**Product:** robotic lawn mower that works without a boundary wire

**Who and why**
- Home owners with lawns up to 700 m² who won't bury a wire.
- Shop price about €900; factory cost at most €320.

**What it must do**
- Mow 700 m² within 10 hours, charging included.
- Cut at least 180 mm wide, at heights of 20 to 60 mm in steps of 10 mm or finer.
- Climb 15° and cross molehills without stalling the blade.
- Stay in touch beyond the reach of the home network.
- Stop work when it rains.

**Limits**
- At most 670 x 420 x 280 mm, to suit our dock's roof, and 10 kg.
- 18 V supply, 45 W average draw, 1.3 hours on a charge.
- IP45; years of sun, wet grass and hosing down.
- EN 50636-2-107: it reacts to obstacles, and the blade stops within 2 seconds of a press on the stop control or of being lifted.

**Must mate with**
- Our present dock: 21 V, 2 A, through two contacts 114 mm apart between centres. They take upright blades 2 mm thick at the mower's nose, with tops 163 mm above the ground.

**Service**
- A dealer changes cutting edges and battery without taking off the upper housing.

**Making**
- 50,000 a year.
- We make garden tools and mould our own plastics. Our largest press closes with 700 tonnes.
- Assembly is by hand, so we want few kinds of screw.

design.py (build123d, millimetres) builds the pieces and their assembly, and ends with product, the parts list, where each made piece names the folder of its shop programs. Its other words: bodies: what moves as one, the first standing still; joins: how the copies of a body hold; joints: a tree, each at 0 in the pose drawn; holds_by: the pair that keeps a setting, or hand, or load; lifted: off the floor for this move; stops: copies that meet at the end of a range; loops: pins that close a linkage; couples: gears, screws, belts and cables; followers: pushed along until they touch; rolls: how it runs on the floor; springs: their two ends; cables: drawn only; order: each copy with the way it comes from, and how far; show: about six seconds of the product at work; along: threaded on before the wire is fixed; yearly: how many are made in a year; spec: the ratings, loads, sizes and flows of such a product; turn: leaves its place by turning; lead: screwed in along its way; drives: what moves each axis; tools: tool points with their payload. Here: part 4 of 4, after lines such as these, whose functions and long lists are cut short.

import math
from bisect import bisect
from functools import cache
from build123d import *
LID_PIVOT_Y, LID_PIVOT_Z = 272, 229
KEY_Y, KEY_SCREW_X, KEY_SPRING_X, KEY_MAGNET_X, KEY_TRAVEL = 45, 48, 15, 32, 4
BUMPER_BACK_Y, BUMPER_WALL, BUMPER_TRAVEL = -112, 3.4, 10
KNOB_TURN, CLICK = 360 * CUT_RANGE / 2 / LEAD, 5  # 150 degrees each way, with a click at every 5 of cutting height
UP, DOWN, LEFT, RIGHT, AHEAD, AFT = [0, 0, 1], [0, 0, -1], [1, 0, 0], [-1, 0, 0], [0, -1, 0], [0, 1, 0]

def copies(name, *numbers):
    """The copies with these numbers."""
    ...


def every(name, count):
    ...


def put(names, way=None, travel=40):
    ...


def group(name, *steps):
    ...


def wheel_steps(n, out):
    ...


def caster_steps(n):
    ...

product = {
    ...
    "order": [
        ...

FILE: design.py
        group("panel", put("Top panel-1"), put("@pod", UP), put(every("Pod screw", 4), DOWN), put(every("Key spring", 2), UP),
            put("@key", UP, 45), put(every("Key washer", 2), DOWN), put(every("Key screw", 2), DOWN),
              {"put": ["Lid-1"], "turn": {"at": [0, LID_PIVOT_Y, LID_PIVOT_Z], "axis": RIGHT, "angle": 60},
                  "path": [[0, -34, 0], [0, 0, 45]]}, put("Lid pin-1", LEFT, 20), put("Lid pin-2", RIGHT, 20)),
        # the holder is injected round the blade in its own mould
        *(group(f"contact {n}", put(f"Charging blade-{n}"), put(f"Contact holder-{n}", DOWN)) for n in (1, 2)),
        group("rain sensor", put("Rain cup-1"), put(every("Rain electrode", 2), UP), put(every("Electrode nut", 2), DOWN)),
        group("shell", put("Shell-1"), put("@panel", UP, 60), put(every("Panel screw", 8), DOWN), put("@contact 1", DOWN, 70),
            put("@contact 2", DOWN, 70), put(every("Contact screw", 4), DOWN),
              put("@rain sensor", UP), put(["Rear trim-1", "Rear grip-1"], AFT, 60)),
        # the shell's two plugs are screwed in while it is held 140 above the cover
        put(["Camera plug-1", "Harness plug-1"], UP, 20), put("@shell", UP, 140), put(every("Shell screw", 6), DOWN), put("Skirt-1", DOWN, 100), put(every("Skirt screw", 6), DOWN),
        *caster_steps(1), *caster_steps(2),
        group("spindle", put("Deck guard-1"), put(["Spindle seal-1", "Cup gasket-1"], UP),
            put(["Blade motor stator-1", "Blade motor rotor-1"], UP), put(every("Spindle screw", 4), DOWN),
            put("Cup grommet-1", UP), put("Disc hub-1", DOWN), put("Hub pin-1", LEFT, 20)),
        put("@spindle", DOWN, 90), put(every("Guard screw", 4), DOWN), put("Motor plug-1", DOWN, 10),
        group("disc", put("Disc-1"), put(every("Blade insert", 3), DOWN)), put("@disc", DOWN), put(every("Disc screw", 3), DOWN),
        put(every("Blade", 3), DOWN), put(every("Blade screw", 3), DOWN),
        group("bumper", put("Bumper carrier-1"), put(every("Bumper magnet", 2), UP),
              *({"put": [f"Bumper post-{n}"], "path": [shift, [0, 0, -90]]}
                  for n, shift in enumerate(([11, 11, 0], [0, 30, 0], [-11, 11, 0]), 1)),
              put("Bumper-1", AHEAD, 90), put(every("Bumper screw", 4), DOWN)),
        put("@bumper", DOWN, 110), put(every("Guide washer", 2), DOWN), put(every("Guide screw", 2), DOWN),

        group("modem hatch", put("Modem hatch-1"), put(["Modem gasket-1", "Modem-1"], UP), put(every("Modem screw", 2), UP)),
        put("@modem hatch", DOWN, 70), put(copies("Hatch screw", 5, 6, 7, 8), DOWN),
        group("battery", put("Battery-1"), put("Battery pad-1", UP)), put("@battery", DOWN, 90), put("Battery strap-1", DOWN),
        put(every("Strap screw", 2), DOWN),
        group("battery hatch", put("Battery hatch-1"), put("Battery gasket-1", UP)), put("@battery hatch", DOWN),
        put(every("Hatch screw", 4), DOWN),
        *wheel_steps(1, LEFT), *wheel_steps(2, RIGHT),
    ],
    "show": [
        {"move": {"lid": 70}, "seconds": 0.8}, {"move": {"knob": -KNOB_TURN / 2}, "seconds": 1}, {"move": {"lid": 0}, "seconds": 0.7},
        {"move": {"roll": 900, "disc": 5400}, "seconds": 3, "steady": True}, {"move": {"bumper": BUMPER_TRAVEL}, "seconds": 0.2},
        {"move": {"roll": 700, "disc": 7200, "bumper": 0, "left caster.turn": 170, "right caster.turn": -170}, "seconds": 1},
        {"move": {"stop key": KEY_TRAVEL}, "seconds": 0.3},
    ],
    "spec": {"size": [608, 380, 250], "grams": 8900, "volts": 18, "watts": 45, "ip": 45, "run_hours": 1.3},
}
